We anchor transmission-tower footings in the mountains, and from next season I want our crews to stop drilling by hand off scaffolds. Please design us a small tracked rock drilling rig, driven by radio by someone walking beside it. We'd build about 20 a year, for ourselves. It goes up on our portable ropeway, which takes 200 kg a load and nothing longer than 3.2 m. From there it drives over footpaths 1.2 m wide at the ground, up slopes of 25°, at 1.5 km/h or better. At the tower it has to stand level where the ground drops 0.6 m from one side to the other.

Holes are 90 to 130 mm across and up to 10 m deep. We keep our down-the-hole hammers (82 mm) and rods: 76 mm, 1.2 m long, 65 mm across the flats, 2 3/8 API regular pin, up to 150 kg for a full string. They need 1,200 N m at 80 r/min, and 21 kN of pull when a string sticks. Air comes at 17 bar from a compressor that stands apart, and our dust collector has a 50 mm hose. Anchors rake up to 45° to either side on level ground and 60° into a bank, plus 8° forward or back. Expect rain, mud and rock dust all day. Emergency stops to ISO 13850, on the machine and on the transmitter, and a lost radio link must stop it too.

Keep parts and hours under €80,000 a machine. We're steel fabricators with a lathe and one small mill that takes nothing taller than 400 mm, so don't count on machining big weldments.

---

## What the mountain and the hole ask

The ropeway decides the layout: the machine must part into loads under 200 kg. I work with an estimated 1,450 kg in all, or 14.2 kN. The load cases are:

- stuck string: 21 kN down on the mast, 243 mm ahead of its beam
- two diagonal feet carrying everything: 7.1 kN each
- a 25° climb with 10% rolling drag: 14.2 × (0.42 + 0.10) = 7.4 kN
- 1,200 N m at the rods

## Five choices that shape it

| Task | Taken | Loser, and why |
|---|---|---|
| Standing level | four jointed legs | Upright jacks on the frame stand less than 1 m apart. Legs set square put the feet 2 × (395 + 215 + 834) = 2,888 mm apart |
| Knees | pins moved by hand, a gas spring carrying the shin | Four more cylinders, valve sections and hose pairs. The lift cylinder does the levelling once the knee is set, so the cost aim decides |
| Sideways rake | worm slewing drive | A cylinder on a hinge keeps only cos 67.5° = 38% of its lever at the ends |
| Feed | motor and roller chain | A cylinder with doubling chains must give 2 × 27 = 54 kN. At 200 bar even a 63/35 pulls only 43, and its barrel is 75 mm where the beam is 70 mm inside |
| Rotation | motor, spur stage, separate spindle | A motor straight on the spindle needs about 660 cm³, and its bearings would take the pull and the hammering |

## Legs that reach down a bank

Each bracket swings on an upright pin and locks every 30° from stowed to square. The thigh measures 690 mm between pins. A 63 mm cylinder above it presses it down. The shin is a 90 mm square tube with an 80 mm tube inside that draws out 300 mm. With the knee in its middle hole and the shin out, the foot reaches about 740 mm below the tracks.

A stuck string pulls 2.14 m ahead of the rear feet, and front and rear feet stand 1.67 m apart. That adds 21 × 2.14 / 1.67 / 2 = 13.5 kN to each front foot. On level ground the leg cylinders yield at about 14 kN, through relief valves set to 210 bar, and the legs sink until the mast's foot or the tracks bear. The thigh's root pin then carries about 75 kN. In double shear, a 35 mm pin sees 75,000 / (2 × 957) = 39 MPa. On a slope a sinking leg can tip the rig, so the controller must allow the full pull only once a sensor shows the mast's foot pressed on the rock. Which sensor can tell this is still to be worked out: the pressure in the slide cylinder also rises at the end of its stroke. At 45° on level ground the pull also pushes the rig sideways with 21 × sin 45° = 14.8 kN, against a grip of about 0.5 × (14.8 + 14.2) = 14.5 kN, so there the foot is first chained back to a rock bolt, by the lug on that side of it. Should the grip fail altogether, the lug sees 14,800 / (2 × 13 × 10) = 57 MPa in shear beyond its hole. Chain, shackle and tensioner go in the kit. The model below has neither the foot's sensor nor the closer leg hoses, the second feed motor, the moved tilt pin and the stand for the leg on a bank's side that the last table calls for, and its release waits for all five.

## Aiming the mast and pulling the string

A saddle on the slewing ring carries the tilt pin. A cradle tilts on it, and the mast slides 520 mm through the cradle to set its foot on the rock. The carriage then travels 1,700 mm, enough for a 1.2 m rod and its joint.

The beam is an 80 × 80 × 5 tube with a 110 × 10 flange front and back. Under full pull the chain's return run, 9 mm ahead of the beam's axis, pulls down with the feed's 27 kN, worked out below, and string and head with 23. So the beam sees (23,000 × 243 + 27,000 × 9) / 117,700 = 50 MPa in bending, plus 50,000 / 3,700 = 14 MPa direct.

| Axis | Needed | Available |
|---|---|---|
| Tracks | 7.4 kN | 2 × 1.3 kN m / 0.1375 m = 18.9 kN |
| Leg lift | 7.1 kN at a foot | 56 kN × 0.172 / 1.016 m = 9.5 kN, level ground, shin out |
| Roll | about 2.9 kN m with the head low, 6.0 with it at the top | 235 N m × 61 × 0.4 = 5.7 kN m, 6.5 peak |
| Tilt, holding | 21 kN × 0.368 m = 7.7 kN m | 2,513 mm² × 21 MPa × 0.304 m = 16.0 kN m |
| Mast slide, holding | 21 + 4 = 25 kN | 1,257 mm² × 25 MPa = 31 kN |
| Feed | 27 kN: 21 at the string, up to 2 for the head's weight, about 4 for friction in the slide blocks | 950 N m / 0.0455 m = 21 kN |
| Spindle | 1,200 N m | 570 × 41 / 19 = 1,230 N m |

The roll figures allow 200 kg each for mast and head at 67.5°, the mast's centre 1.05 m from the roll axis and the head's 0.25 to 1.95 m, plus 90 kg of cradle and cylinders at 0.7 m. With the head at the top that is more than the rated torque, so it comes down before a big roll. String and head pull 142 mm ahead of the chain, on blocks 230 mm apart, which at a friction of 0.15 costs 2 × 23 × 142 / 230 × 0.15 = 4.3 kN. The 20B chain breaks at 95 kN, 95 / 27 = 3.5 times the feed's load; its maker's limit for such rare pulls is still to be checked. A reducing valve limits the feed's push to about 8 kN, so that the bit is less likely to lift the front legs. The valve's top setting and the limit on the mast slide's push, which presses the foot down, must both be worked out from the weighed front feet, so that they stay loaded; drilling may slow. The slide's limit must also stay above the 250 / 8 = 31 bar that opens its holding valves. That puts 1,963 mm² × 3.1 MPa = 6.1 kN on the mast's foot, plus up to 4 of weight; if the front feet cannot bear it, they need ballast.

The full pull also puts about 18.9 kN m on the bulkhead behind the slewing drive. Its lowest bolts see 18.9 / 0.22 / 2 = 43 kN each, against 110 kN of preload.

## Making it without a big mill

At 20 a year, laser-cut plate, sawn tube and welding jigs beat castings, which need patterns. Machined faces go only on parts that fit our machines. The bulkhead is milled as a loose plate, then bolted on. The welded saddle is 480 mm long, too tall for the mill, so its flange is faced on the lathe. The feed sprocket gets a welded box of its own, 185 × 152 × 195 mm, milled whole and screwed under the beam.

| Pieces | Material | Process |
|---|---|---|
| Frame, legs, saddle, cradle, mast | S355 | laser, saw, weld |
| Pins | 42CrMo4 | turned |
| Spindle, feed sprocket | 42CrMo4 | turned, toothed, ground |
| Head gears | 16MnCr5 | turned, hobbed, case-hardened |
| Gear case | aluminium 6061-T6 | milled from plate |
| Slide blocks | phosphor bronze | milled |
| Track sprockets, holding fork, guide bushes | 450 HB wear steel | laser |
| Deck, hood, oil tank, control box | S235 | laser, brake |

Laser-cut holes and welded widths scatter, so each main pivot has a shim pack under its circlip. The slide blocks have shims too, which also take up wear.

## Power, oil and stops

The spindle sets the power: 65 l/min at 155 bar is 16.8 kW. A bought 23 kW diesel drives a load-sensing pump, which feeds two proportional valve banks. Tracks, rollers, cylinders, orbital motors, slewing drive and chain are bought as well.

Hoses to the head are clamped on the cradle and then hang in a loop for the feed. Lines part at quick couplers on the banks, and a ball valve shuts the tank.

The driver walks beside the rig and steers it by a belt transmitter. Three stop buttons, the transmitter's stop and a lost link all drop one safety relay. It cuts the valve coils, the air and the engine's fuel. Spring brakes then hold tracks and feed, valves hold the cylinders, and the worm holds the roll.

## Putting it together on the hill

The 13 loads are the centre frame, two tracks, four legs, deck, engine, oil tank, slewing drive with saddle and cradle, mast, and carriage with head. Each track joins with eight M16 bolts and the deck with four M12; legs hang on their swing pins. Deck and slewing drive go on the frame first, then legs, engine, oil tank and tracks, and the mast last. Track tension is set behind a hatch, the feed chain by two jack screws at the crown, and the tank is cleaned through a 180 mm opening.

## Check against the brief

| Target | Verdict |
|---|---|
| Loads under 200 kg | To be weighed. The centre frame is estimated at 199 kg; unbolting the bulkhead takes off 32 |
| Longest load 3.2 m | Met: mast 2.82 m |
| 1.2 m path | Met: 1.06 m over the tracks. Leg hoses hang outside them and can snag, so they must be led closer in and guarded, on a route that still lets each leg swing its 90° |
| 25° slope | Drive force met; tipping is to be worked out from the weighed centre of gravity, then grip and tipping to be tested |
| 1.5 km/h | Met: 2.0 |
| 0.6 m drop | Met: 0.74 m |
| 90 to 130 mm holes, our rods | Met: collar bore 132, fork jaw 66. Guide bushes must be lifted out to pass the bit |
| 10 m depth, 150 kg string | To be tested |
| 1,200 N m at 80 r/min | To be tested: 1,230 N m before gear losses, about 90 r/min |
| 21 kN pull | Missed by up to 6 kN: the chain gives 21 kN, but it has to lift the head and drag the slide blocks as well. A second motor, in place of the bearing cover on the feed sprocket's far side, must bring the two to at least 27 × 0.0455 = 1.23 kN m. The sprocket's spline already runs through to that side; the motor's hoses and room beside the stowed far leg's hoses are to be worked out; the pull is then to be measured at the string. The slewing ring's rating for the tipping moment is to be confirmed |
| 45° on level ground | Met, to about 50°: 884 cos 50° + 178 sin 50° = 704 mm, and the roll axis is 700 mm up. Only the sole's edge bears, and the rock falls away to 364 + 265 × tan 50° − 292 = 388 mm below the dust hood, where the 100 mm skirt can't reach it. So a second rubber skirt of 480 mm goes in the kit, to be cut to the slope and taken off for travel; how well it holds the dust is to be tested |
| 60° into a bank | Not shown. The roll reaches 67.5°, but only with the front legs square and their thighs under 45°. The foot on the bank's side then stands at most about 0.4 m above the tracks, 1.7 m out, and a steeper bank is in its way. A stand for that leg that keeps clear of the roll must be worked out before release, and we need to hear from you how steep the banks are |
| 8° forward and back | Met backward, 10°. Forward it also tilts 10°, but raked holes miss the target: past about 5° forward the mast slides down only with the legs square and under 10° of roll. The tilt pin must move 884 × (sin 8° − sin 5°) = 46 mm forward. Under full pull that adds 21 × 0.046 = 1.0 kN m to the ring and bulkhead and 0.3 kN to each front foot, and the saddle grows to 526 mm. How the rotary head, which moves with the pin, then passes the front legs up to 67.5° of roll must be worked out first |
| 17 bar air, dust hose | 50 mm stub fitted; seals to be tested |
| Rain, mud, dust | To be tested. Slide blocks run open and need grease |
| ISO 13850 stops | To be tested, lost link included, once the stop chain's performance level is worked out: the standard asks for at least c |
| €80,000 | Not costed: suppliers' prices and our shop hours must be added up before release. Hand-set knees, laser-cut weldments and bought drives serve it |

The slide cylinder's hoses have the least length to spare at the farthest pose, a few per cent by estimate. A hose can shorten by 4% under pressure, so they are cut 5% longer than drawn: 1.05 × 0.96 = 1.01. They are checked on the first machine.

design.py (build123d, millimetres) builds the pieces and their assembly, and ends with product, the parts list, where each made piece names the folder of its shop programs. Its other words: bodies: what moves as one, the first standing still; joins: how the copies of a body hold; joints: a tree, each at 0 in the pose drawn; stops: copies that meet at the end of a range; loops: pins that close a linkage; couples: gears, screws, belts and cables; rolls: how it runs on the floor; springs: their two ends; cables: drawn only; order: each copy with the way it comes from, and how far; show: about six seconds of the product at work; along: threaded on before the wire is fixed; yearly: how many are made in a year; spec: the ratings, loads, sizes and flows of such a product; drives: what moves each axis; tools: tool points with their payload. Part 1 of 7:

FILE: design.py
"""Tracked modular rock-anchor drill with four spider legs. x points to the rear, y to the far side."""
import math

from build123d import *


# ---- Fits and fasteners. Screws are class 8.8, and 10.9 at the slewing drive and its bulkhead; those without a lock nut are set with thread locker.
PIN_PLAY, HOLE_PLAY, SEAT_PLAY, END_PLAY = 0.08, 0.25, 0.4, 0.5  # pin under size, lug hole over size, round a welded boss, along a pin
RING_PRESS, CUP_PRESS, SPIGOT_PLAY, LIP_PRESS = 0.015, 0.04, 0.12, 0.8  # M7 and P7 seats and spigots under size, seal lips over size
CENTRE_HOLE = (3.7, 3.2)  # 60 degrees, across and deep
CLEAR = {3: 3.4, 5: 5.5, 6: 6.6, 8: 9, 10: 11, 12: 13.5, 16: 17.5, 20: 22}  # ISO 273 medium
PITCH = {3: 0.5, 5: 0.8, 6: 1, 8: 1.25, 10: 1.5, 12: 1.75, 16: 2, 20: 2.5}
HEX = {8: (13, 5.3, 6.8), 10: (16, 6.4, 8.4), 12: (18, 7.5, 10.8), 16: (24, 10, 14.8), 20: (30, 12.5, 18)}  # across flats, head, nut
LOCK_NUT, JAM_NUT = {8: 9.2, 10: 11.4, 16: 19.6}, {12: 6, 20: 10}  # heights of ISO 7040 and ISO 4035
CAP = {5: (8.5, 4), 6: (10, 5), 8: (13, 6), 10: (16, 8), 12: (18, 10)}  # ISO 4762 head and socket
CLIP = {8: (0.8, 7.6, 1.5, 3.2), 12: (1, 11.5, 1.8, 3.3), 16: (1, 15.2, 2.2, 3.7), 25: (1.2, 23.9, 3, 4.4), 35: (1.5, 33, 3.9, 5.6), 40: (1.75, 37.5, 4.4, 6)}  # DIN 471: thickness, groove, width, lug
SHIMS = {8: (14, 1), 12: (18, 3), 16: (22, 2), 25: (35, 3), 35: (45, 4), 40: (50, 3)}  # DIN 988 packs, outside and mean height: picked at fitting, they take up the scatter of tube, plate and paint
BUSH = {30: (34, 30), 35: (39, 30), 40: (44, 40)}  # ISO 3547 wrapped bushes: seat, length
BONDED = {"G3/4": (27.05, 34.9, 2.4), "M42": (42.7, 53, 3), "M80": (80.7, 94, 3)}  # bonded seals: bore, outside, thickness
CORD, CORD_GROOVE = 2.5, (2, 3.3)  # O-rings, and their grooves' depth and width

# ---- Centre frame
SWING_FRONT, SWING_REAR, SWING_Y = -775, 895, 395
RAIL_W, RAIL_H, RAIL_WALL, RAIL_Y, RAIL_Z = 80, 200, 4, 240, 280
VENT = 10  # in tubes that are welded shut
RAIL_TOP, RAIL_IN = RAIL_Z + RAIL_H, RAIL_Y - RAIL_W / 2
YOKE_T, YOKE_LOW_T, YOKE_HALF, YOKE_EAR, YOKE_HEEL = 15, 10, 95, 72, 105
YOKE_WINDOW = (90, 480)  # keeps the frame under 200 kg
SWITCH_AT, SWITCH_EDGE, SWITCH_THREAD, SWITCH_H, SWITCH_GAP = (-78, 75), 18, (12, 1), 45, 1  # off the swing pin, over a bracket's side when its leg stands square
WEB_T, WEB_X, WEB_HALF, WEB_WINDOW = 6, 80, 290, (320, 100)
YOKE_RIB_Y, YOKE_RIB_T = 284, 4  # between the webs' ends, just clear of the bracket's tail
RAIL_FROM, RAIL_TO = SWING_FRONT + WEB_X + WEB_T, SWING_REAR - WEB_X - WEB_T
AXLE_TUBE, AXLE_WALL, AXLE_X = 100, 4, (-120, 220)  # cross tubes that carry the track units
FLANGE_W, FLANGE_H, FLANGE_T, PAD_T, FLANGE_Z, FLANGE_BOLTS = 220, 130, 12, 20, 221, (164, 76)  # module joint, 4 x M16
BULKHEAD_T, BULKHEAD_HALF, BULKHEAD_SHOULDER, BULKHEAD_H, GUSSET_T, GUSSET_L, GUSSET_LAP = 25, 250, 290, 400, 10, 290, 80
JAMB_T, JAMB_H, JAMB_BOLT_Y, JAMB_BOLT_Z = 15, 280, 226, (35, 145, 255)  # the bulkhead is milled alone and bolted to two jambs, 6 x M16
DECK_FROM, DECK_TO, DECK_HALF, DECK_T, DECK_SKIRT, DECK_R = -320, 785, 440, 4, 84, 4
DECK_Z = RAIL_TOP + DECK_T
DECK_WAY_AT, DECK_WAY, DECK_WAY_R, DRAIN_WAY_AT, DRAIN_WAY = (680, -365), (160, 80), 30, (680, 0), 50  # openings for hoses
SHACKLE_HOLE, SHACKLE_X, SHACKLE_DOWN = 18, (-180, 720), 50  # in the deck's skirts
DECK_BAR, DECK_BAR_X, DECK_BOLT_Y = (40, 15), (-230, 735), 110  # the deck is a module of its own, 4 x M12

# ---- Track units
TRACK_Y, TRACK_W, TRACK_PITCH, TRACK_LINKS, TRACK_TEETH = 440, 180, 72, 41, 12
WHEEL_X, WHEEL_Z = TRACK_PITCH * (TRACK_LINKS - TRACK_TEETH) / 4, 165
CORD_R = TRACK_PITCH * TRACK_TEETH / 2 / math.pi
BELT_IN, BELT_OUT, CORE_L, WINDOW_W, HORN_H, HORN_W = 126, 150, 30, 28, 16, 16
SIDE_T, SIDE_GAP, SIDE_END, SIDE_LOW, SIDE_HIGH, SIDE_R = 8, 134, 630, 55, 256, 98
INNER_T, DRIVE_CORNER = 12, 80  # the inner plate carries the travel drive, whose bolts need a fuller corner
SIDE_OUT, INNER_OUT = SIDE_GAP / 2 + SIDE_T, SIDE_GAP / 2 + INNER_T
ROOF_T, ROOF_HALF = 6, 385
TRACK_RIB_T, TRACK_RIB_X, TRACK_RIB_W, TRACK_RIB_FLAT = 6, (160, 530), (5, 55), 60  # along the inner plate's lower edge, widest where the roof ends
SKID_L, SKID_T, SKID_SCREWS, SKID_TAP = 400, 15, 240, 20  # it carries the top run between its horns
SKID_H = WHEEL_Z + BELT_IN - SIDE_HIGH - ROOF_T - 0.5
HATCH_AT, HATCH, HATCH_COVER, HATCH_T, HATCH_SCREWS = (-30, WHEEL_Z), (80, 64), (146, 80), 3, 126  # over the nuts that tension the track
ROLLER_D, ROLLER_WAIST, ROLLER_GROOVE, ROLLER_AXLE, ROLLER_PITCH, ROLLERS = 80, 44, 66, 25, 170, 5
ROLLER_L, ROLLER_W, ROLLER_Z = 132, 124, WHEEL_Z - BELT_IN + ROLLER_D / 2
ROLLER_SHIM = (37, 13, (SIDE_GAP - ROLLER_L) / 2)  # at each end of an axle, picked to fill the welded gap
ROLLER_X = [ROLLER_PITCH * (k - (ROLLERS - 1) / 2) for k in range(ROLLERS)]
ROLLER_TAP, ROLLER_SEAL = 30, (48, 14)
SPROCKET_T, SPROCKET_TIP, TOOTH_ROOT, TOOTH_TIP = 20, 147, 34, 18
HUB_D, HUB_FLANGE, HUB_PCD, HUB_BOLTS, HUB_END = 152, 206, 184, 6, 82
DRIVE_SPIGOT, DRIVE_FLANGE, DRIVE_PCD, DRIVE_BOLTS, DRIVE_TAIL = 130, 190, 165, 6, 110
IDLER_T, IDLER_HUB, IDLER_W, IDLER_AXLE, IDLER_SLOT = 25, 86, 59, 25, 40
IDLER_BEARING, BALL_SHOULDER, AXLE_PLAY = (IDLER_AXLE, 62, 17, 36.6), 55, 0.014  # 6305, sealed, clearance C3 for its tight outer ring; the axle is g6
BALL_OD, BALL_W = IDLER_BEARING[1:3]
FORK_T, FORK_H, FORK_L, FORK_GAP, CROSSHEAD_T = 10, 70, 185, 110, 20
RECOIL_WIRE, RECOIL_D, RECOIL_L, RECOIL_FREE, RECOIL_COILS, SEAT_T, SEAT_SPIGOT = 18, 100, 232, 286, 8, 8, 10  # hot-coiled and preset, 242 N/mm, caged at 13 kN
TENSION_ROD, ABUTMENT_X, ABUTMENT_T, ABUTMENT_LOW = 430, 12, 15, 125

# ---- Legs
SPLAY, SPLAY_STEP, SPLAY_MOST = 30, 30, 90  # off the long axis: as it stands, from hole to hole, and square, behind the plane that the mast rolls in
SPLAY_MID = SPLAY_MOST / 2
LIFT_FRONT, LIFT_REAR, KNEE, KNEE_FOLD, KNEE_OPEN = 61, 69, 67, 45, 30
LEG_PIN, LOCK_PIN, LOCK_R, FOOT_PIN, STRUT_PIN = 35, 20, 70, 16, 8
INDEX_THREAD, INDEX_H, INDEX_STROKE = (30, 1.5), 48, 15  # the spring bolt that locks the swing
SWING_STOP_R, KNEE_STOP_R, STOP_PIN = 50, 42, 12
BRACKET_GAP, BRACKET_T, BRACKET_PLATE_T, BRACKET_HEEL = 146, 10, 12, -25
BRACKET_LOW, BRACKET_HIGH = RAIL_Z + SHIMS[LEG_PIN][1] + 1, RAIL_TOP - 1
ROOT, RAM_FOOT = (215, 270), (110, 420)  # out from the swing pin, and above the floor
PIVOT_BOSS, EYE_BOSS, EYE_BOSS_L = 60, 55, 52
THIGH_L, THIGH_W, THIGH_H, THIGH_WALL, THIGH_TUBE = 690, 120, 80, 4, (70, 570)
THIGH_T, SHIN_T, LEG_T = 10, 12, 8  # plates of thigh and knee; lugs and feet
THIGH_OUT = THIGH_W / 2 + THIGH_T
THIGH_CAP_T, THIGH_CAP_SUNK, THIGH_CAP_CORNER = 3, 5, 10  # fitted and welded into each end of the tube
RAM_HEAD = (700, 195)  # along and above the thigh
THIGH_OUTLINE = ((-52, -52, 45), (90, -72, 150), (330, -48, 300), (560, -44, 150), (730, -90, 25), (808, 8, 35), (738, 248, 38), (652, 226, 38), (572, 50, 120), (-52, 48, 45))
SHIN, SHIN_WALL, SHIN_OFFSET, SHIN_FROM, SHIN_TO = 90, 4, 127, -105, 550
SHIN_PLATE_OUTLINE = ((-98, 158, 6), (-98, 8, 30), (-45, -42, 35), (30, -42, 35), (100, 80, 30), (100, 158, 6))
EXTENSION, EXTENSION_FROM, EXTENSION_TO = 80, -160, 620
SHIN_HOLE, SHIN_HOLE_LAST, SHIN_HOLE_PITCH, SHIN_HOLES = 20.5, 510, 100, 4
STEM_BOLT_X, STEM_HOLE, STEM_PLUG, STEM_PLUG_L, STEM_COLLAR, STEM_D, STEM_L, ANKLE_X = 585, 17, 71.5, 60, 8, 34, 80, 680
CATCH_X, CATCH_Y, CATCH_PIN = -20, -20, (12, 90, 2.5, 1.5)  # a spring pin in the extension runs in a slot under the shin, and keeps it in: size, length, wall, gap
THIGH_SENSOR_X = 220  # on top of each front thigh's tube
FOOT_D, FOOT_DROP, FOOT_GAP = 80, 30, 36
STRUT_LUG_H, STRUT_ON_THIGH, STRUT_ON_SHIN = 45, 252, 155
STRUT_OPEN, STRUT_STROKE, STRUT_TUBE, STRUT_BODY, STRUT_ROD, STRUT_EYE, STRUT_EYE_W = 504, 200, 22, 253, 10, 16, 10

# ---- Cylinders: bore, tube, rod, pin, eye width, closed length, stroke, end of the barrel, place of the valve block
LEG_RAM = (63, 75, 35, LEG_PIN, 35, 575, 240, 455, 117)
TILT_RAM = (90, 110, 70, 40, 50, 1090, 120, 435, 245)
SLIDE_RAM = (50, 60, 30, 25, 30, 720, 520, 680, 560)
RAM_NIPPLE = 24
RAM_STEP, RAM_NOSE = 705, 50  # where the tilt rod steps down to its extension

# ---- Slewing drive and saddle
PIVOT_X, PIVOT_Z, LEAN, ROLL_RANGE = -880, 700, 4, 67.5
SLEW_X, SLEW_T, SLEW_D, SLEW_RING, SLEW_BORE, SLEW_RATIO = -455, 105, 320, 270, 120, 61
SLEW_PCD, SLEW_BASE_PCD, SLEW_BOLTS, SLEW_TAP, WORM_Y, WORM_Z, WORM_D, WORM_END = 225, 280, 8, 30, 150, -53, 50, 175
SLEW_SPIGOT, SLEW_SPIGOT_L, SLEW_SEAT, FACING = 140, 5, 324, 1  # both seats of the drive are machined, and stay bare
ROLL_STOP_R, ROLL_STOP_L = 215, 145  # a sector on the saddle's flange ends the roll on the shoulders of the gussets
SADDLE_T, SADDLE_GAP, SADDLE_HALF, SADDLE_FLANGE_D, SADDLE_FLANGE_T, SADDLE_BORE, TIE_T, TIE_FROM = 12, 116, 85, 276, 24, 80, 8, 130
SADDLE_RAM = (304, 135)  # on ears above the closed box
SADDLE_L = SLEW_X - SADDLE_FLANGE_T - PIVOT_X
TILT_PIN, TILT_BOSS, RAM_BOSS, RAM_BOSS_L = 40, 70, 65, 46

# ---- Mast: X to the rear of the beam's axis, Z up from the tilt pin
MAST_AHEAD, BEAM, BEAM_WALL, BEAM_FROM, BEAM_TO = 125, 80, 5, 100, 2295
GUIDE_W, GUIDE_T = 110, 10
GUIDE_X, BEAM_FACE = (BEAM + GUIDE_T) / 2, BEAM / 2 + GUIDE_T
BLOCK_L, BLOCK_W, BLOCK_H, BLOCK_Y, BLOCK_PLAY, BLOCK_SCREWS = 80, 34, 27, 72, 0.3, 40
SHIM_T = 1  # behind each slide block, chosen at fitting and changed for wear
BLOCK_DOWEL, BLOCK_DOWEL_DEEP, DOWEL_PRESS, DOWEL_PLAY = 16, 11, 0.03, 0.02  # it carries a block's load, pressed into the side plate
CHEEK_T = 10
CRADLE_BLOCKS, CRADLE_RAM, CRADLE_TOP, CRADLE_CAP_T = (190, 1305), (204, 1260), 1395, 15
CRADLE_OUTLINE = ((70, -55, 48), (190, -55, 48), (190, 590, 60), (100, 720, 100), (100, 1050, 300), (145, 1208, 40), (254, 1212, 42), (254, 1298, 42), (165, CRADLE_TOP, 20), (22, CRADLE_TOP, 8), (22, 120, 30), (70, 50, 30))
CRADLE_BACK_X, CRADLE_BACK, CRADLE_TIE_X, CRADLE_TIE = 64, (645, 1255), 174, (130, 555)  # webs, before and behind the slide cylinder
SLIDE_LUG_H, SLIDE_LUG_W = 70, 90
SLIDE_X, SLIDE_TOP = BEAM_FACE + SLIDE_LUG_H, CRADLE_TOP - CRADLE_CAP_T - SLIDE_LUG_H
SLIDE_LOW = SLIDE_TOP - SLIDE_RAM[5]
SENSOR_AT, SENSOR_SCREWS, SENSOR_FOOT, SENSOR_PLUG = (54, 740), 64, 4, (40, 0, 16)
STATION_H, STATION_GLAND = 58, (50, 0, 24)  # the stop button on the cradle's far side, 300 from the rod
CLAMP_AT, CLAMP_SIZE, CLAMP_BORES = ((100, 210), (60, 520)), (67, 30, 37), 36  # for the hoses of the rotary head
AIR_CLAMP_AT, AIR_CLAMP_SIZE, AIR_CLAMP_OFF = (160, 400), (62, 30, 45), 12
CHAIN_PITCH, CHAIN_LINKS, CHAIN_TEETH, CHAIN_ROLLER, CHAIN_PIN, CHAIN_PLATE = 31.75, 160, 9, 19.05, 10.19, 26  # ISO 606 20B-1: it breaks at 95 kN, 4.5 times the feed's 21
CHAIN_INNER, CHAIN_LINK_W, CHAIN_OUTER, CHAIN_W, CHAIN_TOOTH, CHAIN_TIP, CHAIN_HUB = 19.56, 29, 36, 41, 18, 104, 56
CHAIN_R, CHAIN_SPAN = CHAIN_PITCH / 2 / math.sin(math.pi / CHAIN_TEETH), CHAIN_PITCH * (CHAIN_LINKS - CHAIN_TEETH) / 2
FEED_X, FEED_Z, FEED_UP = -55, -22, 1170
# The feed sprocket runs in a welded box that is small enough to be milled whole, and is then screwed between beam and foot
FEED_GAP, FEED_CHEEK_T, FEED_FACING, FEED_SEAT, FEED_FRONT, FEED_BACK_X, WELD_LAND = 84, 15, 3, 132, -128, 26, 7
FEED_FLOOR_T, FEED_FLOOR_BOLTS, FEED_FLOOR_MID, FEED_ROOF_T, FEED_ROOF_FROM, FEED_ROOF_TAP = 20, (116, 44), -47, 29, -68, 24
BEAM_SCREW_X, BEAM_SCREW_Y, CHAIN_WINDOW = (-24, 0, 24), 56, (36, 48)
TOP_Z, CHAIN_X = FEED_Z + CHAIN_SPAN, FEED_X - CHAIN_R
TABLE_Z, TABLE_T, TABLE_FROM, TABLE_TO, TABLE_HALF = -115, 12, -360, 50, 178
SKIRT_T, SKIRT_Y, SOLE_Z, SOLE_T, SOLE_FROM, SKIRT_HOLE = 6, 170, -352, 12, -45, (-165, -250)
FOOT_RIB_X, FOOT_RIB_H = -136, 90  # under the table, at the front of the feed box
TIE_LUG, TIE_HOLE = (52, 80), (28, 22)  # outside the skirts, in line with that rib: reach and height, and the hole's place and size
HOOD_PIPE, HOOD_PIPE_WALL, HOOD_PIPE_L, HOOD_PORT, HOOD_PORT_Z, HOOD_STUB, HOOD_TURN = 168, 4, 165, 50, 110, (76, 136), 150
DUST_SKIRT_T, DUST_SKIRT_L, DUST_SKIRT_LAP, DUST_SKIRT_DROP = 3, 100, 80, 55  # rubber; pushed up on the hood for travel, let down to 3 below the sole for drilling
SKIRT_STRETCH, SKIRT_CLIP, SKIRT_CLIP_DOWN = 0.6, (12, 0.8, 0.3), 18  # its bore under size; its clip's width, band and bite
COLLAR_BORE, COLLAR_D, COLLAR_L, COLLAR_SEAT = 132, 156, 40, 146  # flush with the table
GUIDE_BUSH_BORE, GUIDE_BUSH_T, FINGER_HOLE = 85, 20, 16  # for an 82 hammer and 76 rods
HOLDER_W, HOLDER_L, HOLDER_T, HOLDER_JAW, HOLDER_OPEN, HOLDER_STROKE = 160, 200, 20, (66, 64), 75, 100  # the jaw takes the rods' flats, 65 across
HOLDER_RAIL_W, HOLDER_RAIL_FROM, HOLDER_TAB, HOLDER_TAB_Y = 22, -30, (8, 20), 135
BRIDGE_Y, BRIDGE_W, BRIDGE_T, BRIDGE_WASHER = 105, 40, 10, (20, 10.5, 2)
PLUNGER_X, PLUNGER_THREAD, PLUNGER_PIN, PLUNGER_H, PLUNGER_STROKE = -56, (16, 1.5), 8, 24, 10
CAP_T, CAP_FROM, CAP_TO, CAP_HALF, CROWN_GAP, CROWN_H, CROWN_AXLE, JACK_Y = 12, -132, 60, 66, 50, 148, 30, 48
STRAP_T, STRAP_L, LIFTING_LUG = 6, 120, (2020, 2285, 145)
STOP_T, STOP_DEEP, STOP_HALF, CHAIN_WAY, BUFFER_D, BUFFER_H, BUFFER_X, BUFFER_Y = 20, 66, 76, 26, 50, 30, -89, 51
STRIKER_L, STRIKER_T = 40, 12  # pads in the carriage's corners, which meet the buffers
STOP_ANGLE_T, STOP_ANGLE_R, STOP_ANGLE, STOP_ANGLE_AT = 4, 8, (50, 32), (-110, 61)  # an angle over each upper buffer props the stop against the cap: its legs, and its corner

# ---- Carriage and rotary head
SPINDLE_X, CARRIAGE_LOW, CARRIAGE_HIGH, CARRIAGE_BACK_X = -243, 660, 980, -74
CARRIAGE_BLOCKS = (CARRIAGE_LOW + BLOCK_L / 2 + 5, CARRIAGE_HIGH - BLOCK_L / 2 - 5)
FEED_DOWN = CARRIAGE_LOW - BEAM_FROM - BUFFER_H
SHELF_Z, SHELF_T, SHELF_GRIP = 885, 15, 70
SHELF_GUSSET_T, SHELF_GUSSET_TO = 8, -100  # one on each side of the chain, from the carriage's back to beyond the spindle
SHELF_RIB_T, SHELF_RIB_R, SHELF_RIB_X, SHELF_RIB_Y, SHELF_RIB_H = 5, 10, (-95, 147), -193, (12, 80)  # under the near edge, folded in to the carriage's side
ANCHOR_L, ANCHOR_H, ANCHOR_GAP, DOG_T, DOG_SEATS, ANCHOR_LINK = 174, 61, 50, 15, 5, 25  # the last is the chain pin at the dog's middle
ANCHOR_Z = FEED_Z + ANCHOR_LINK * CHAIN_PITCH
MODULE, PINION_TEETH, WHEEL_TEETH, BACKLASH, PINION_W, WHEEL_W = 4, 19, 41, 0.15, 50, 48
CENTRES = MODULE * (PINION_TEETH + WHEEL_TEETH) / 2
CASE_R, CASE_LOBE, CASE_WALL, CASE_H, CASE_POCKET = 108, 64, 18, 96, 72
CASE_SCREWS = [((CASE_R - CASE_WALL / 2) * math.cos(a), (CASE_R - CASE_WALL / 2) * math.sin(a)) for a in map(math.radians, (-30, 0, 50, 130, 180, 210))]
CASE_DOWELS = [(0, CASE_R - CASE_WALL / 2), (0, -CENTRES - CASE_LOBE + CASE_WALL / 2)]
FILLER_AT, FILLER_THREAD = (0, 62), (16, 1.5)  # of the gear case
CASE_TAP, DOWEL_HOLE, HOUSING_TAP = 26, 17, 22  # depths of blind holes
# heights below the shelf
HOUSING_TOP, HOUSING_END, HOUSING_D, HOUSING_SPIGOT, HOUSING_FLANGE, HOUSING_FLANGE_T, HOUSING_PCD, HOUSING_BORE = -81, -251, 126, 110, 170, 14, 148, 80
TAPER_BORE, TAPER_OD, TAPER_T, TAPER_CONE, TAPER_CUP, TAPER_ROLLERS = 50, 90, 21.75, 20, 17, (3.5, 16.5)  # 30210
LOWER_CUP, WHEEL_TOP, WHEEL_HUB, WHEEL_BORE, SHAFT_NUT_T = -218, -18, 62, 42.4, 11
SPLINE_MODULE, SPLINE_TEETH, SPLINE_TOP, SPLINE_END, SPLINE_NECK = 1.5, 30, -22, -62, 41  # involute spline under the wheel
NECK_END, NECK_R = HOUSING_TOP - 2, 3  # the overhung wheel bends the spindle here
SPINDLE_D, SPINDLE_TOP, SPINDLE_SHOULDER, SPINDLE_NOSE, NOSE_THREAD, NUT_THREAD, AIR_BORE, AIR_HOLE = 60, -5, -440, 50, (48, 3), (40, 1.5), 22, 18
SPINDLE_NECK, SPINDLE_NECK_Z, SPINDLE_FLATS, FLATS_Z, FLATS_L, SEAT_RELIEF, CONE_LAND = 58, -345, 50, -395, 45, 49, 24  # the seals slip over the neck
SWIVEL_L, SWIVEL_PCD, SWIVEL_BORE, GALLERY, AIR_PORT = 85, 108, 60.5, (80, 26), (26.44, 1.814)  # the port is G3/4
AIR_Z, AIR_FACE, AIR_FACE_D = HOUSING_END - 48, 59, 42  # the port's spot face, ISO 1179
LIP_SEAL, AIR_SEAL, AIR_SEAL_OFF, SWIVEL_SPIGOT, WEEP = (80, 8), (72, 8), 24, 9, 5
ABSORBER_D, ABSORBER_L = 110, 175
MOTOR_PILOT, MOTOR_BOLTS, MOTOR_FLANGE_T, MOTOR_SHOULDER, MOTOR_SHAFT_L, MOTOR_PORTS = 82.55, 106.4, 16, 22, 35, 40  # SAE A flange, with two bolts or four
RIBS, RIB_ROOT, RIB_TIP, RIB_W = 6, 26, 32, 6  # the motors' shafts: spline ISO 14, 6 x 26 x 32
ROLL_MOTOR_L, HEAD_MOTOR_L, FEED_MOTOR_L, NIPPLE_L = 150, 190, 230, 36
# The feed sprocket and the pinion each run in two bearings, so that their motors give torque only
JOURNAL_BEARING, JOURNAL_SHOULDER, JOURNAL_HOLLOW, AXIAL_PLAY = (45, 75, 16, 54.7), 54, 34, 0.3  # 6009, sealed: bore, outside, width, inner ring
CARTRIDGE_D, CARTRIDGE_L, CARTRIDGE_BORE, CARTRIDGE_FLANGE, CARTRIDGE_T, PILOT_DEEP, COVER_T = 85, 30, 68, 130, 12, 6.5, 4
JOURNAL_IN = 13.5  # from the face that bears a cartridge to the end of the journal

# ---- Power pack
POST, POST_WALL, POST_X, POST_TOP, HOOD_SCREW_Z = 30, 3, (-225, 380), 1200, (880, 1160)
HOOD_FROM, HOOD_TO, HOOD_HALF, HOOD_Z, HOOD_T, HOOD_R, HOOD_HEM, HOOD_LEG, HOOD_LEG_W = -245, 400, 430, 1222, 2, 8, 825, 630, 95
HOOD_SLOT, GAUGE_AT, GAUGE_D, GAUGE_DEEP = (-50, 1065, 250, 14), ((-15, 885), (65, 885)), 63, 50
HOOD_STATION = (250, 885)  # the near side's stop button, beside the gauges
POST_Y = HOOD_HALF - HOOD_T - POST / 2
STACK_AT, STACK_D, GATEWAY_AT, GATEWAY_SCREWS, GATEWAY_PLUG = (340, -200), 60, (-170, 20), 90, (28, 14)
ENGINE_X, CRANK_Z, MOUNT_X, MOUNT_Y, MOUNT_D, MOUNT_H, ENGINE_FOOT_T = -40, 730, (70, 400), 160, 60, 50, 10
PUMP_PILOT, PUMP_BOLTS, PUMP_FLANGE_T = 101.6, 146, 15  # SAE B two-bolt flange
COOLER_X, COOLER_FOOT, COOLER_BOLTS = 610, 6, (150, 300)
STAND_T, STAND_LIP, STAND_R = 4, 34, 4
BRACE_T, BRACE_H, BRACE_BAR, BRACE_TOP = 3, 500, 36, 52  # a cross behind the cooler ties both rear stands, and its folded top holds their front edges
SIDE_STAND, REAR_STAND = (100, -320, 440, 350), (595, -300, 330, 666)  # x, y of the face, width, height
SIDE_BANK_Z, REAR_BANK_Z, BANK_BOLTS, SECTIONS, SECTION_W, BANK_H, BANK_PORTS, MAIN_PORTS = 715, 925, (370, 70), 6, 50, 90, 44, 56
SPINDLE_SECTION = 4  # of the side bank, counted from 0 at the front; its ports are as large as the inlet's
WORK_COUPLER, MAIN_COUPLER, COUPLER_L = (30, 18, 1.5), (38, 27, 2), 70  # flat-face, ISO 16028: sleeve, and the stud's thread and pitch
TANK_X, TANK_L, TANK_HALF, TANK_Z, TANK_H, TANK_T, TANK_R = 1070, 280, 295, 665, 520, 3, 8  # between the stowed rear legs, and clear of their swing pins
TANK_BOSS, TANK_BOSS_L, TANK_PORT, SUCTION_BOSS, SUCTION_PORT = 76, 20, (42, 2), 110, (80, 2)  # flat faces for bonded seals, ISO 9974
BAFFLE_Y, BAFFLE_H, BAFFLE_CORNER = -80, 380, 70  # between return and suction
MANHOLE_Y, MANHOLE, MANHOLE_RING, MANHOLE_PCD, MANHOLE_BOLTS, MANHOLE_T = -30, 190, 244, 218, 8, (10, 2, 4)  # for cleaning; ring, gasket and cover
FILLER_Y, FILTER_Y, FILTER_Z, SUCTION_Y, DRAIN_Y, PORT_IN = -235, 220, 140, -225, 0, 65  # the return lies well under the lowest oil level
SIGHT_AT, SIGHT_CENTRES, SIGHT_SIZE, SIGHT_STUD = (70, 60), 176, (34, 208, 27), 12  # the oil's sight gauge, off the middle of the tank's near end
SIGHT_END_IN = 11  # that end lies back in the shell, so that the stowed leg passes the gauge
TANK_LEG_Y, TANK_LEG_X, TANK_LEG_LIP, TANK_LEG_T, TANK_LEG_BOLTS = 100, (815, 1165), 60, 5, 120
FUEL_AT, FUEL_SIZE, FUEL_BOLTS = (75, 310), (480, 160, 330), 520
FUEL_NECK_X, FUEL_NOTCH, OIL_NECK_AT, TAILPIPE_AT, SERVICE_HOLE = -60, (110, 70), (120, 0), (300, 185), 70  # both fillers and the tailpipe reach through the hood
OILER_AT, OILER_BOLTS, OILER_FOOT, AIR_LINE_Z, AIR_THREAD = (-272, 280), (-32, 46), 5, 60, (33.25, 2.309)  # the thread is G1
BATTERY_AT, BATTERY_SIZE, BATTERY_BOLTS, BATTERY_BAR_T, BATTERY_RIM = (-221, -280), (175, 207, 175), 244, 8, 10
BOX_W, BOX_H, BOX_D, BOX_T, BOX_R, LID_LIP, LID_SCREWS = 300, 440, 120, 2, 2, 30, 300
GLANDS = [(x, BOX_D / 2) for x in (-100, -50, 0, 50, 100)] + [(x, 26) for x in (-75, 75, 25, -25, -125)]
GLAND_D, TWIN_GLANDS, TWIN_BORES = 20, (3, 9), 6  # the fourth takes both battery wires, the last those of both swing switches
GASKET_T, GASKET_W = 3, 10  # foam in the lid

# ---- Emergency stop button, to its data sheet
BUTTON_D = 22  # threaded body in the hole
BUTTON_COLLAR = 29.5  # collar diameter
BUTTON_COLLAR_H = 11  # collar height
BUTTON_HEAD = 40  # mushroom head diameter
BUTTON_HEAD_H = 19  # head height
BUTTON_RISE = 39  # head's top above the panel, without a key
BUTTON_TRAVEL = 5  # travel to the latch
BUTTON_KEY_D = 0  # lock barrel in the head, 0 for twist release
BUTTON_PANEL = 2  # panel thickness that it is drawn for
BUTTON_MAX_PANEL = 5  # thickest panel
BUTTON_NUT = 29  # fixing ring diameter
BUTTON_NUT_H = 6  # fixing ring height
BUTTON_DEEP = 47  # depth behind the panel's front, without solder tabs
BUTTON_BLOCK_W = 10  # width of one contact block
BUTTON_BLOCK_L = 38  # length of the contact blocks
BUTTON_BLOCKS = 2  # contact blocks side by side
BUTTON_SCREW = 5.5  # head of a terminal screw, turned from behind (0: solder tabs)
BUTTON_TERM_W = 0  # solder tab's width (0: screw terminals)
BUTTON_TERM_T = 0  # solder tab's thickness
BUTTON_TERM_L = 0  # solder tab's length

# ---- Grease nipple, to its data sheet
GREASE_NIPPLE_D = 6  # thread, major diameter
GREASE_NIPPLE_DEEP = 5.5  # length of the thread
GREASE_NIPPLE_AF = 7  # hexagon, across flats
GREASE_NIPPLE_BODY = 3  # height of the hexagon
GREASE_NIPPLE_ANGLE = 0  # the head's lean from the thread's axis
GREASE_NIPPLE_Z = 3  # height at which the head's axis leaves the thread's
GREASE_NIPPLE_OUT = 0  # along the head's axis to its foot
GREASE_NIPPLE_HEAD = 6.5  # diameter of the head's bead, which the coupler grips

# ---- Key switch, to its data sheet
KEY_X, KEY_BEZEL, KEY_RIM, KEY_FACE, KEY_TALL, KEY_DEPTH, KEY_TURN = 90, 30, 9, 19, 42, 45, 90
KEY_NOTCH = (3.2, 12.95)  # width, and reach from the hole's centre

BOARD_AT, BOARD_SIZE, BOARD_HOLES, BOARD_T, STANDOFF_H = (-20, -110), (150, 70), (140, 60), 1.6, 10
TERMINALS = {"J1": (40, -28), "J2": (-58, 28), "J3": (-40, 28), "J4": (-22, 28), "J5": (30, 28)}  # first poles: battery, controller, key, safety relay, its three paths
TERMINAL_PITCH, RELAY_AT, RELAY_SIZE, RELAY_SCREWS, RELAY_FOOT = 5.08, (105, -108), (72, 90, 30), (56, 100), 2
CONTROLLER_AT, CONTROLLER_BOLTS, CONTROLLER_PLUGS = (0, 60), 210, 88
LEG_HOSE, ARM_HOSE, MOTOR_HOSE, WATER_HOSE, FUEL_HOSE, DRAIN_HOSE, SIGNAL_HOSE = 15, 16, 20, 34, 10, 13, 10
MAIN_HOSE, RETURN_HOSE, SUCTION_HOSE, AIR_HOSE = 25, 28, 50, 30  # bores 16, 19, 38 and 19: the oil runs at 5.7, 4 and 1 m/s
STARTER_CABLE, MULTICORE, BUS_CABLE, WIRE, CORE = 11, 12, 7, 5, 3

AFT, FORE, FAR, NEAR, UP, DOWN = (1, 0, 0), (-1, 0, 0), (0, 1, 0), (0, -1, 0), (0, 0, 1), (0, 0, -1)
BOTH = (-1, 1)
ON_FLOOR = (Align.CENTER, Align.CENTER, Align.MIN)


# ---------------------------------------------------------------- sketch helpers
def polar(r, angle, centre=(0, 0)):
    return (centre[0] + r * math.cos(math.radians(angle)), centre[1] + r * math.sin(math.radians(angle)))


def ring_of(pcd, count, start=0, centre=(0, 0)):
    return [polar(pcd / 2, start + 360 * k / count, centre) for k in range(count)]


def grid_of(size, centre=(0, 0)):
    return [(centre[0] + i * size[0] / 2, centre[1] + j * size[1] / 2) for i in BOTH for j in BOTH]


def outline(*corners, mode=Mode.ADD):
    """Adds a polygon to the open sketch; a corner is (x, y) or (x, y, radius)."""
    with BuildSketch(mode=Mode.PRIVATE) as shape:
        Polygon(*[c[:2] for c in corners], align=None)
        for x, y, *radius in corners:
            if radius:
                fillet(shape.vertices().sort_by_distance((x, y, 0))[0], radius[0])
    add(shape.sketch, mode=mode)


def mirrored(*corners):
    """The corners, then their mirror images across the y axis."""
    return (*corners, *[(-x, *rest) for x, *rest in reversed(corners)])


def holes(d, *points):
    with Locations(*points):
        Circle(d / 2, mode=Mode.SUBTRACT)


def window(size, radius, *points):
    with Locations(*points):
        RectangleRounded(*size, radius, mode=Mode.SUBTRACT)


def arc_slot(r, start, end, width):
    SlotArc(Edge.make_three_point_arc(*[(*polar(r, a), 0) for a in (start, (start + end) / 2, end)]), width, mode=Mode.SUBTRACT)


def half_section(*corners):
    """The half section of a turned piece; a corner is (diameter, z) or (diameter, z, chamfer)."""
    spots, points = [Vector(c[0] / 2, c[1]) for c in corners], []
    for k, corner in enumerate(corners):
        neighbours = (spots[k - 1], spots[(k + 1) % len(spots)])
        points += [spots[k] + (n - spots[k]).normalized() * corner[2] for n in neighbours] if len(corner) > 2 else [spots[k]]
    return Face(Wire.make_polygon([(p.X, 0, p.Y) for p in points]))


def centre_hole(z, inward):
    """The corners of a half section at a centre hole, from its mouth to its tip."""
    return (CENTRE_HOLE[0], z), (0, z + inward * CENTRE_HOLE[1])


def axis_at(point, way, x_way=None):
    return Plane(origin=point, z_dir=way, x_dir=x_way).location


def rod(d, start, end, mode=Mode.ADD):
    """Adds a round between two points to the open part, or bores it out."""
    run = Vector(end) - Vector(start)
    with Locations(axis_at(start, run)):
        Cylinder(d / 2, run.length, align=ON_FLOOR, mode=mode)


def bore(d, start, end):
    rod(d, start, end, Mode.SUBTRACT)


def block(xs, ys, zs, radius=0, mode=Mode.ADD):
    """Adds a block with rounded upright edges to the open part."""
    with BuildSketch(Plane.XY.offset(zs[0]), mode=Mode.PRIVATE) as plan:
        with Locations((sum(xs) / 2, sum(ys) / 2)):
            size = (xs[1] - xs[0], ys[1] - ys[0])
            RectangleRounded(*size, radius) if radius else Rectangle(*size)
    extrude(plan.sketch, zs[1] - zs[0], dir=UP, mode=mode)


def nipple(point, way, d=19, length=NIPPLE_L):
    """Adds a hose fitting, hexagon and ferrule, to the open part."""
    with BuildSketch(Plane(origin=point, z_dir=way), mode=Mode.PRIVATE) as hexagon:
        RegularPolygon(0.6 * d, 6, major_radius=False)
    extrude(hexagon.sketch, 0.4 * length, dir=way)
    rod(d, point, Vector(point) + Vector(way) * length)


def tube_section(w, h, wall):
    with BuildSketch(mode=Mode.PRIVATE) as section:
        RectangleRounded(w, h, 2 * wall)
        RectangleRounded(w - 2 * wall, h - 2 * wall, wall, mode=Mode.SUBTRACT)
    return section.sketch


def channel_section(width, left, right, t, r):
    """A bent section across y: the web lies on z = 0 and the flanges rise to left and right; 0 for none."""
    half = width / 2
    outer = [(-half, left), (-half, 0, r + t)] if left else [(-half, 0)]
    outer += [(half, 0, r + t), (half, right)] if right else [(half, 0)]
    inner = [(half - t, right), (half - t, t, r)] if right else [(half, t)]
    inner += [(t - half, t, r), (t - half, left)] if left else [(-half, t)]
    with BuildSketch(Plane.YZ, mode=Mode.PRIVATE) as section:
        outline(*outer, *inner)
    return section.sketch


def tooth_half(teeth, module, r, backlash):
    """Half the angle that an involute tooth of 20 degrees takes at the radius r."""
    pitch, pressure = module * teeth / 2, math.radians(20)
    involute = lambda a: math.tan(a) - a
    return math.degrees((math.pi * module / 2 - backlash) / 2 / pitch + involute(pressure) - involute(math.acos(min(pitch * math.cos(pressure) / r, 1))))


def gear_section(teeth, module=MODULE):
    """Involute teeth with the root fillet that the hob leaves; one tooth lies on +x."""
    pitch = module * teeth / 2
    tip, root = pitch + module, pitch - 1.25 * module
    half = lambda r: tooth_half(teeth, module, r, BACKLASH)
    pressure, gap, nose = math.radians(20), 360 / teeth, 0.3 * module
    deep = pitch - root - nose  # of the centre of the hob's rounded corner
    start = math.hypot(pitch * math.cos(pressure), max(0, pitch * math.sin(pressure) - deep / math.sin(pressure) - nose))
    radii = [start + (tip - start) * (k / 5) ** 1.5 for k in range(6)]
    land = (math.pi * module / 2 + BACKLASH) / 2 - deep * math.tan(pressure) - nose / math.cos(pressure)
    corner = []
    for roll in (0, deep):
        cut = Vector(pitch - deep, roll) + Vector(-deep, roll).normalized() * nose
        corner.append((cut.length, gap / 2 - math.degrees(math.atan2(cut.Y, cut.X) - (roll - land) / pitch)))
    corner.append((start, half(start)))
    with BuildSketch(mode=Mode.PRIVATE) as section:
        with BuildLine():
            for k in range(teeth):
                mid = k * gap
                for s in BOTH:
                    Spline(*[polar(r, mid + s * half(r)) for r in radii])
                    ThreePointArc(*[polar(r, mid + s * a) for r, a in corner])
                ThreePointArc(polar(tip, mid - half(tip)), polar(tip, mid), polar(tip, mid + half(tip)))
                ThreePointArc(polar(root, mid + corner[0][1]), polar(root, mid + gap / 2), polar(root, mid + gap - corner[0][1]))
        make_face()
    return section.sketch


def rib_corners(width, reach):
    """The star of a motor's spline; one rib lies on +x."""
    arm = [(width / 2 / math.tan(math.pi / RIBS), -width / 2), (reach, -width / 2), (reach, width / 2)]
    return [polar(math.hypot(x, y), math.degrees(math.atan2(y, x)) + 360 * k / RIBS) for k in range(RIBS) for x, y in arm]


def spline_corners():
    """The grooves in the spindle wheel's bore."""
    pitch = SPLINE_MODULE * SPLINE_TEETH / 2
    flank = [(r, tooth_half(SPLINE_TEETH, SPLINE_MODULE, r, -0.05)) for r in (WHEEL_BORE / 2 - 0.05, pitch, pitch + 1.2 * SPLINE_MODULE)]
    return [polar(r, 360 * k / SPLINE_TEETH + s * a) for k in range(SPLINE_TEETH) for s in BOTH for r, a in flank[::-s]]


MOTOR_GROOVES = rib_corners(RIB_W + 0.1, RIB_TIP / 2 + 0.2)


def prism(corners, z0, z1, mode=Mode.ADD):
    """Adds an upright prism to the open part, or cuts it out."""
    with BuildSketch(Plane.XY.offset(z0), mode=Mode.PRIVATE) as plan:
        outline(*corners)
    extrude(plan.sketch, z1 - z0, dir=UP, mode=mode)


def motor_socket(z0, z1):
    bore(RIB_ROOT, (0, 0, z0), (0, 0, z1))
    prism(MOTOR_GROOVES, z0, z1, Mode.SUBTRACT)


def cord_groove(spigot, seat, z):
    """The corners of a half section at an O-ring's groove, downward."""
    floor, half = seat - 2 * CORD_GROOVE[0], CORD_GROOVE[1] / 2
    return (spigot, z + half), (floor, z + half), (floor, z - half), (spigot, z - half)


# ---------------------------------------------------------------- pins and bosses
def pin(d, grip, play=PIN_PLAY):
    """A headed pin with room for a pack of shims before its circlip groove; the head bears on z = 0."""
    thick, groove = CLIP[d][:2]
    head, high, shank, lead = d + min(10, d // 2 + 2), min(6, d / 2), d - play, min(1.5, d / 16)
    near = -grip - SHIMS[d][1] - END_PLAY
    far = near - thick - 0.1
    end = -math.ceil(-far + 2 + d / 8)
    with BuildPart() as part:
        revolve(half_section((0, high), (head, high, 1), (head, 0), (shank, 0), (shank, near), (groove, near), (groove, far), (shank, far), (shank, end, lead), *(centre_hole(end, 1) if d > STRUT_PIN else [(0, end)])), Axis.Z)
    return part.part


PINS = {  # diameter and grip
    "Swing pin": (LEG_PIN, RAIL_H + YOKE_T + YOKE_LOW_T), "Root pin": (LEG_PIN, BRACKET_GAP + 2 * BRACKET_T), "Knee pin": (LEG_PIN, 2 * THIGH_OUT),
    "Foot pin": (FOOT_PIN, FOOT_GAP + 2 * LEG_T), "Strut pin": (STRUT_PIN, STRUT_EYE_W + END_PLAY + LEG_T), "Idler axle": (IDLER_AXLE, SIDE_OUT + INNER_OUT),
    "Knee stop pin": (STOP_PIN, 2 * THIGH_OUT), "Keeper pin": (STOP_PIN, ANCHOR_GAP + 2 * CHEEK_T),
    "Tilt pin": (TILT_PIN, 2 * (BLOCK_Y + CHEEK_T)), "Ram pin": (TILT_PIN, 2 * BLOCK_Y), "Slide pin": (SLIDE_RAM[3], SLIDE_RAM[4] + 1 + 2 * CHEEK_T)}


def make_swing_pin():
    return pin(*PINS["Swing pin"])


def make_root_pin():
    return pin(*PINS["Root pin"])


def make_knee_pin():
    return pin(*PINS["Knee pin"])


def make_knee_stop_pin():
    return pin(*PINS["Knee stop pin"])


def make_keeper_pin():
    return pin(*PINS["Keeper pin"])


def make_foot_pin():
    return pin(*PINS["Foot pin"])


def make_strut_pin():
    return pin(*PINS["Strut pin"])


def make_idler_axle():
    return pin(*PINS["Idler axle"], play=AXLE_PLAY)


def make_tilt_pin():
    return pin(*PINS["Tilt pin"])


def make_ram_pin():
    return pin(*PINS["Ram pin"])


def make_slide_pin():
    return pin(*PINS["Slide pin"])


def sleeve(outer, inner, length, edge=1):
    with BuildPart() as part:
        revolve(half_section((inner, 0, edge), (outer, 0, edge), (outer, length, edge), (inner, length, edge)), Axis.Z)
    return part.part


def make_pivot_boss():
    return sleeve(PIVOT_BOSS, *BUSH[LEG_PIN], 0.5)


def make_eye_boss():
    return sleeve(EYE_BOSS, LEG_PIN + HOLE_PLAY, EYE_BOSS_L, 0.5)


def make_tilt_boss():
    return sleeve(TILT_BOSS, *BUSH[TILT_PIN], 0.5)


def make_ram_boss():
    return sleeve(RAM_BOSS, TILT_PIN + HOLE_PLAY, RAM_BOSS_L, 0.5)


# ---------------------------------------------------------------- centre frame
YOKE_TIP = SWING_Y + YOKE_EAR
SWING_STOPS = [polar(SWING_STOP_R, s * SPLAY_MID, (0, s * SWING_Y)) for s in BOTH]
INDEX_HOLES = [polar(-LOCK_R, s * SPLAY_MID, (0, s * SWING_Y)) for s in BOTH]
SWITCH_HOLES = [(SWITCH_AT[0], s * (SWING_Y + SWITCH_AT[1])) for s in BOTH]
TANK_LEG_HOLES = [(i * TANK_LEG_BOLTS / 2, s * (TANK_LEG_Y + TANK_LEG_LIP / 2 + TANK_LEG_T)) for i in BOTH for s in BOTH]


def yoke(*heel):
    """Adds the plan of a plate that carries a pair of leg brackets to the open sketch; +x points away from the machine, and heel is the inner corner of each ear."""
    half = [(YOKE_HALF, WEB_HALF + 15, 40), (YOKE_EAR, YOKE_TIP, 60), *heel, (-YOKE_HEEL, WEB_HALF + 25, 20), (-YOKE_HALF, WEB_HALF, 20)]
    outline(*half, *[(x, -y, r) for x, y, r in reversed(half)])
    holes(LEG_PIN + HOLE_PLAY, *[(0, s * SWING_Y) for s in BOTH])
    window(YOKE_WINDOW, 30, (0, 0))


def make_upper_yoke_plate():
    """The machine's weight rests on the brackets through its ears."""
    x, y = SWITCH_HOLES[1]
    with BuildPart() as plate:
        with BuildSketch():
            yoke((-35, YOKE_TIP, 20), (x + SWITCH_EDGE, y + SWITCH_EDGE, 20), (-YOKE_HEEL, y + SWITCH_EDGE, 20))
            holes(SWITCH_THREAD[0], *SWITCH_HOLES)  # tapped M12 x 1
            holes(INDEX_THREAD[0], *INDEX_HOLES)  # tapped M30 x 1.5
            holes(12, *SWING_STOPS, *TANK_LEG_HOLES)  # tapped M12
        extrude(amount=YOKE_T)
    return plate.part


def make_lower_yoke_plate():
    with BuildPart() as plate:
        with BuildSketch():
            yoke((-40, YOKE_TIP, 40), (-YOKE_HEEL, SWING_Y + 20, 25))
        extrude(amount=YOKE_LOW_T)
    return plate.part


def make_yoke_web():
    with BuildPart() as plate:
        with BuildSketch():
            Rectangle(2 * WEB_HALF, RAIL_H)
            window(WEB_WINDOW, 40, (0, 0))
        extrude(amount=WEB_T)
    return plate.part


def make_yoke_rib():
    """It closes the yoke's end, and ties the roots of both ears together over their whole width."""
    return tie(RAIL_H, 2 * WEB_X, YOKE_RIB_T)


def make_rail():
    with BuildPart() as tube:
        extrude(tube_section(RAIL_W, RAIL_H, RAIL_WALL), RAIL_TO - RAIL_FROM)
        bore(VENT, (RAIL_W / 2, 0, RAIL_H), (0, 0, RAIL_H))
    return tube.part


AXLE_HALF = TRACK_Y - INNER_OUT - PAD_T - FLANGE_T


def make_axle_tube():
    with BuildPart() as tube:
        extrude(tube_section(AXLE_TUBE, AXLE_TUBE, AXLE_WALL), 2 * AXLE_HALF)
        bore(VENT, (AXLE_TUBE / 2, 0, AXLE_HALF), (0, 0, AXLE_HALF))
    return tube.part


def make_axle_flange():
    with BuildPart() as plate:
        with BuildSketch():
            RectangleRounded(FLANGE_W, FLANGE_H, 12)
            holes(CLEAR[16], *grid_of(FLANGE_BOLTS))
        extrude(amount=FLANGE_T)
    return plate.part


SLEW_BASE_HOLES, SLEW_RING_HOLES = [ring_of(pcd, SLEW_BOLTS, 180 / SLEW_BOLTS) for pcd in (SLEW_BASE_PCD, SLEW_PCD)]
BULKHEAD_LOW = RAIL_TOP - PIVOT_Z
JAMB_HOLES = [(s * JAMB_BOLT_Y, BULKHEAD_LOW + z) for s in BOTH for z in JAMB_BOLT_Z]
BULKHEAD_CLAMPS = [(s * JAMB_BOLT_Y, BULKHEAD_LOW + (a + b) / 2) for s in BOTH for a, b in zip(JAMB_BOLT_Z, JAMB_BOLT_Z[1:])]

def make_bulkhead():
    """It carries the slewing drive, and no weld touches it; the origin is on the roll axis, in the front face."""
    with BuildPart() as plate:
        with BuildSketch():
            outline(*mirrored((BULKHEAD_HALF, BULKHEAD_LOW), (BULKHEAD_HALF, BULKHEAD_LOW + BULKHEAD_SHOULDER, 20), (SLEW_BORE, BULKHEAD_LOW + BULKHEAD_H, 40)))
            holes(SLEW_SPIGOT, (0, 0))
            holes(CLEAR[16], *SLEW_BASE_HOLES)
            holes(16, *JAMB_HOLES)  # tapped M16
            holes(CLEAR[8], *BULKHEAD_CLAMPS)  # hold it on the mill
        extrude(amount=BULKHEAD_T)
        bore(SLEW_SEAT, (0, 0, 0), (0, 0, FACING))
    return plate.part


def make_bulkhead_jamb():
    """It stands on a rail, against a gusset. Both jambs are bolted to one flat plate while they are welded, and their faces stay bare; the origin is under its bolts."""
    inner, outer = RAIL_IN - JAMB_BOLT_Y, BULKHEAD_HALF - JAMB_BOLT_Y
    with BuildPart() as plate:
        with BuildSketch():
            outline((inner, 0), (outer + 15, 0), (outer, JAMB_H, 15), (inner, JAMB_H))
            holes(CLEAR[16], *[(0, z) for z in JAMB_BOLT_Z])
        extrude(amount=JAMB_T)
    return plate.part


def make_bulkhead_gusset():
    """It laps on the inner wall of a rail, whose thin top would not bear it; its shoulder is level with the roll axis."""
    with BuildPart() as plate:
        with BuildSketch():
            outline((0, -GUSSET_LAP, 10), (0, GUSSET_L), (-20, GUSSET_L, 10), (-85, -BULKHEAD_LOW, 10), (-ROLL_STOP_L, -BULKHEAD_LOW, 10), (-GUSSET_L, 20, 10), (-GUSSET_L, -GUSSET_LAP, 10))
        extrude(amount=GUSSET_T)
    return plate.part


DECK_BAR_HOLES = [(0, s * DECK_BOLT_Y) for s in BOTH]


def make_deck_bar():
    with BuildPart() as bar:
        with BuildSketch():
            Rectangle(DECK_BAR[0], 2 * RAIL_IN)
            holes(12, *DECK_BAR_HOLES)  # tapped M12
        extrude(amount=DECK_BAR[1])
    return bar.part


DECK_HOLES = [(x, y) for x in DECK_BAR_X for _, y in DECK_BAR_HOLES]
MOUNTS = [(x, s * MOUNT_Y) for x in MOUNT_X for s in BOTH]
COOLER_HOLES = grid_of(COOLER_BOLTS, (COOLER_X, 0))
FUEL_HOLES = [(FUEL_AT[0] + s * FUEL_BOLTS / 2, FUEL_AT[1] + 20) for s in BOTH]
BATTERY_HOLES = [(BATTERY_AT[0] - 55, BATTERY_AT[1] + s * BATTERY_BOLTS / 2) for s in BOTH]
OILER_HOLES = [(OILER_AT[0] + s * OILER_BOLTS[0], OILER_AT[1] + OILER_BOLTS[1]) for s in BOTH]


def make_deck():
    """Drawn as it lies on the brake, skirts up."""
    with BuildPart() as deck:
        extrude(channel_section(2 * DECK_HALF, DECK_SKIRT, DECK_SKIRT, DECK_T, DECK_R).moved(Pos(DECK_FROM, 0, 0)), DECK_TO - DECK_FROM, dir=AFT)
        with BuildSketch():
            for d, points in ((CLEAR[12], DECK_HOLES), (CLEAR[10], MOUNTS + COOLER_HOLES + FUEL_HOLES), (CLEAR[8], BATTERY_HOLES + OILER_HOLES), (DRAIN_WAY, [DRAIN_WAY_AT])):
                with Locations(*[(x, -y) for x, y in points]):
                    Circle(d / 2)
            with Locations((DECK_WAY_AT[0], -DECK_WAY_AT[1])):
                RectangleRounded(*DECK_WAY, DECK_WAY_R)
        extrude(amount=DECK_T, mode=Mode.SUBTRACT)
        for x in SHACKLE_X:
            bore(SHACKLE_HOLE, (x, -DECK_HALF, SHACKLE_DOWN), (x, DECK_HALF, SHACKLE_DOWN))
    return deck.part


# ---------------------------------------------------------------- track units
def track_side():
    """Adds what both side plates share to the open sketch."""
    outline((-SIDE_END, SIDE_LOW, SIDE_R), (SIDE_END, SIDE_LOW, SIDE_R), (SIDE_END, SIDE_HIGH, DRIVE_CORNER), (-SIDE_END, SIDE_HIGH, SIDE_R))
    holes(CLEAR[12], *[(x, ROLLER_Z) for x in ROLLER_X])
    with Locations((-WHEEL_X, WHEEL_Z)):
        SlotCenterToCenter(IDLER_SLOT, IDLER_AXLE + HOLE_PLAY, mode=Mode.SUBTRACT)


def make_track_inner_plate():
    with BuildPart() as plate:
        with BuildSketch():
            track_side()
            holes(DRIVE_SPIGOT + SEAT_PLAY, (WHEEL_X, WHEEL_Z))
            holes(CLEAR[12], *ring_of(DRIVE_PCD, DRIVE_BOLTS, 0, (WHEEL_X, WHEEL_Z)))
        extrude(amount=INNER_T)
    return plate.part


HATCH_HOLES = [(HATCH_AT[0] + s * HATCH_SCREWS / 2, HATCH_AT[1]) for s in BOTH]
SKID_HOLES = [(s * SKID_SCREWS / 2, 0) for s in BOTH]
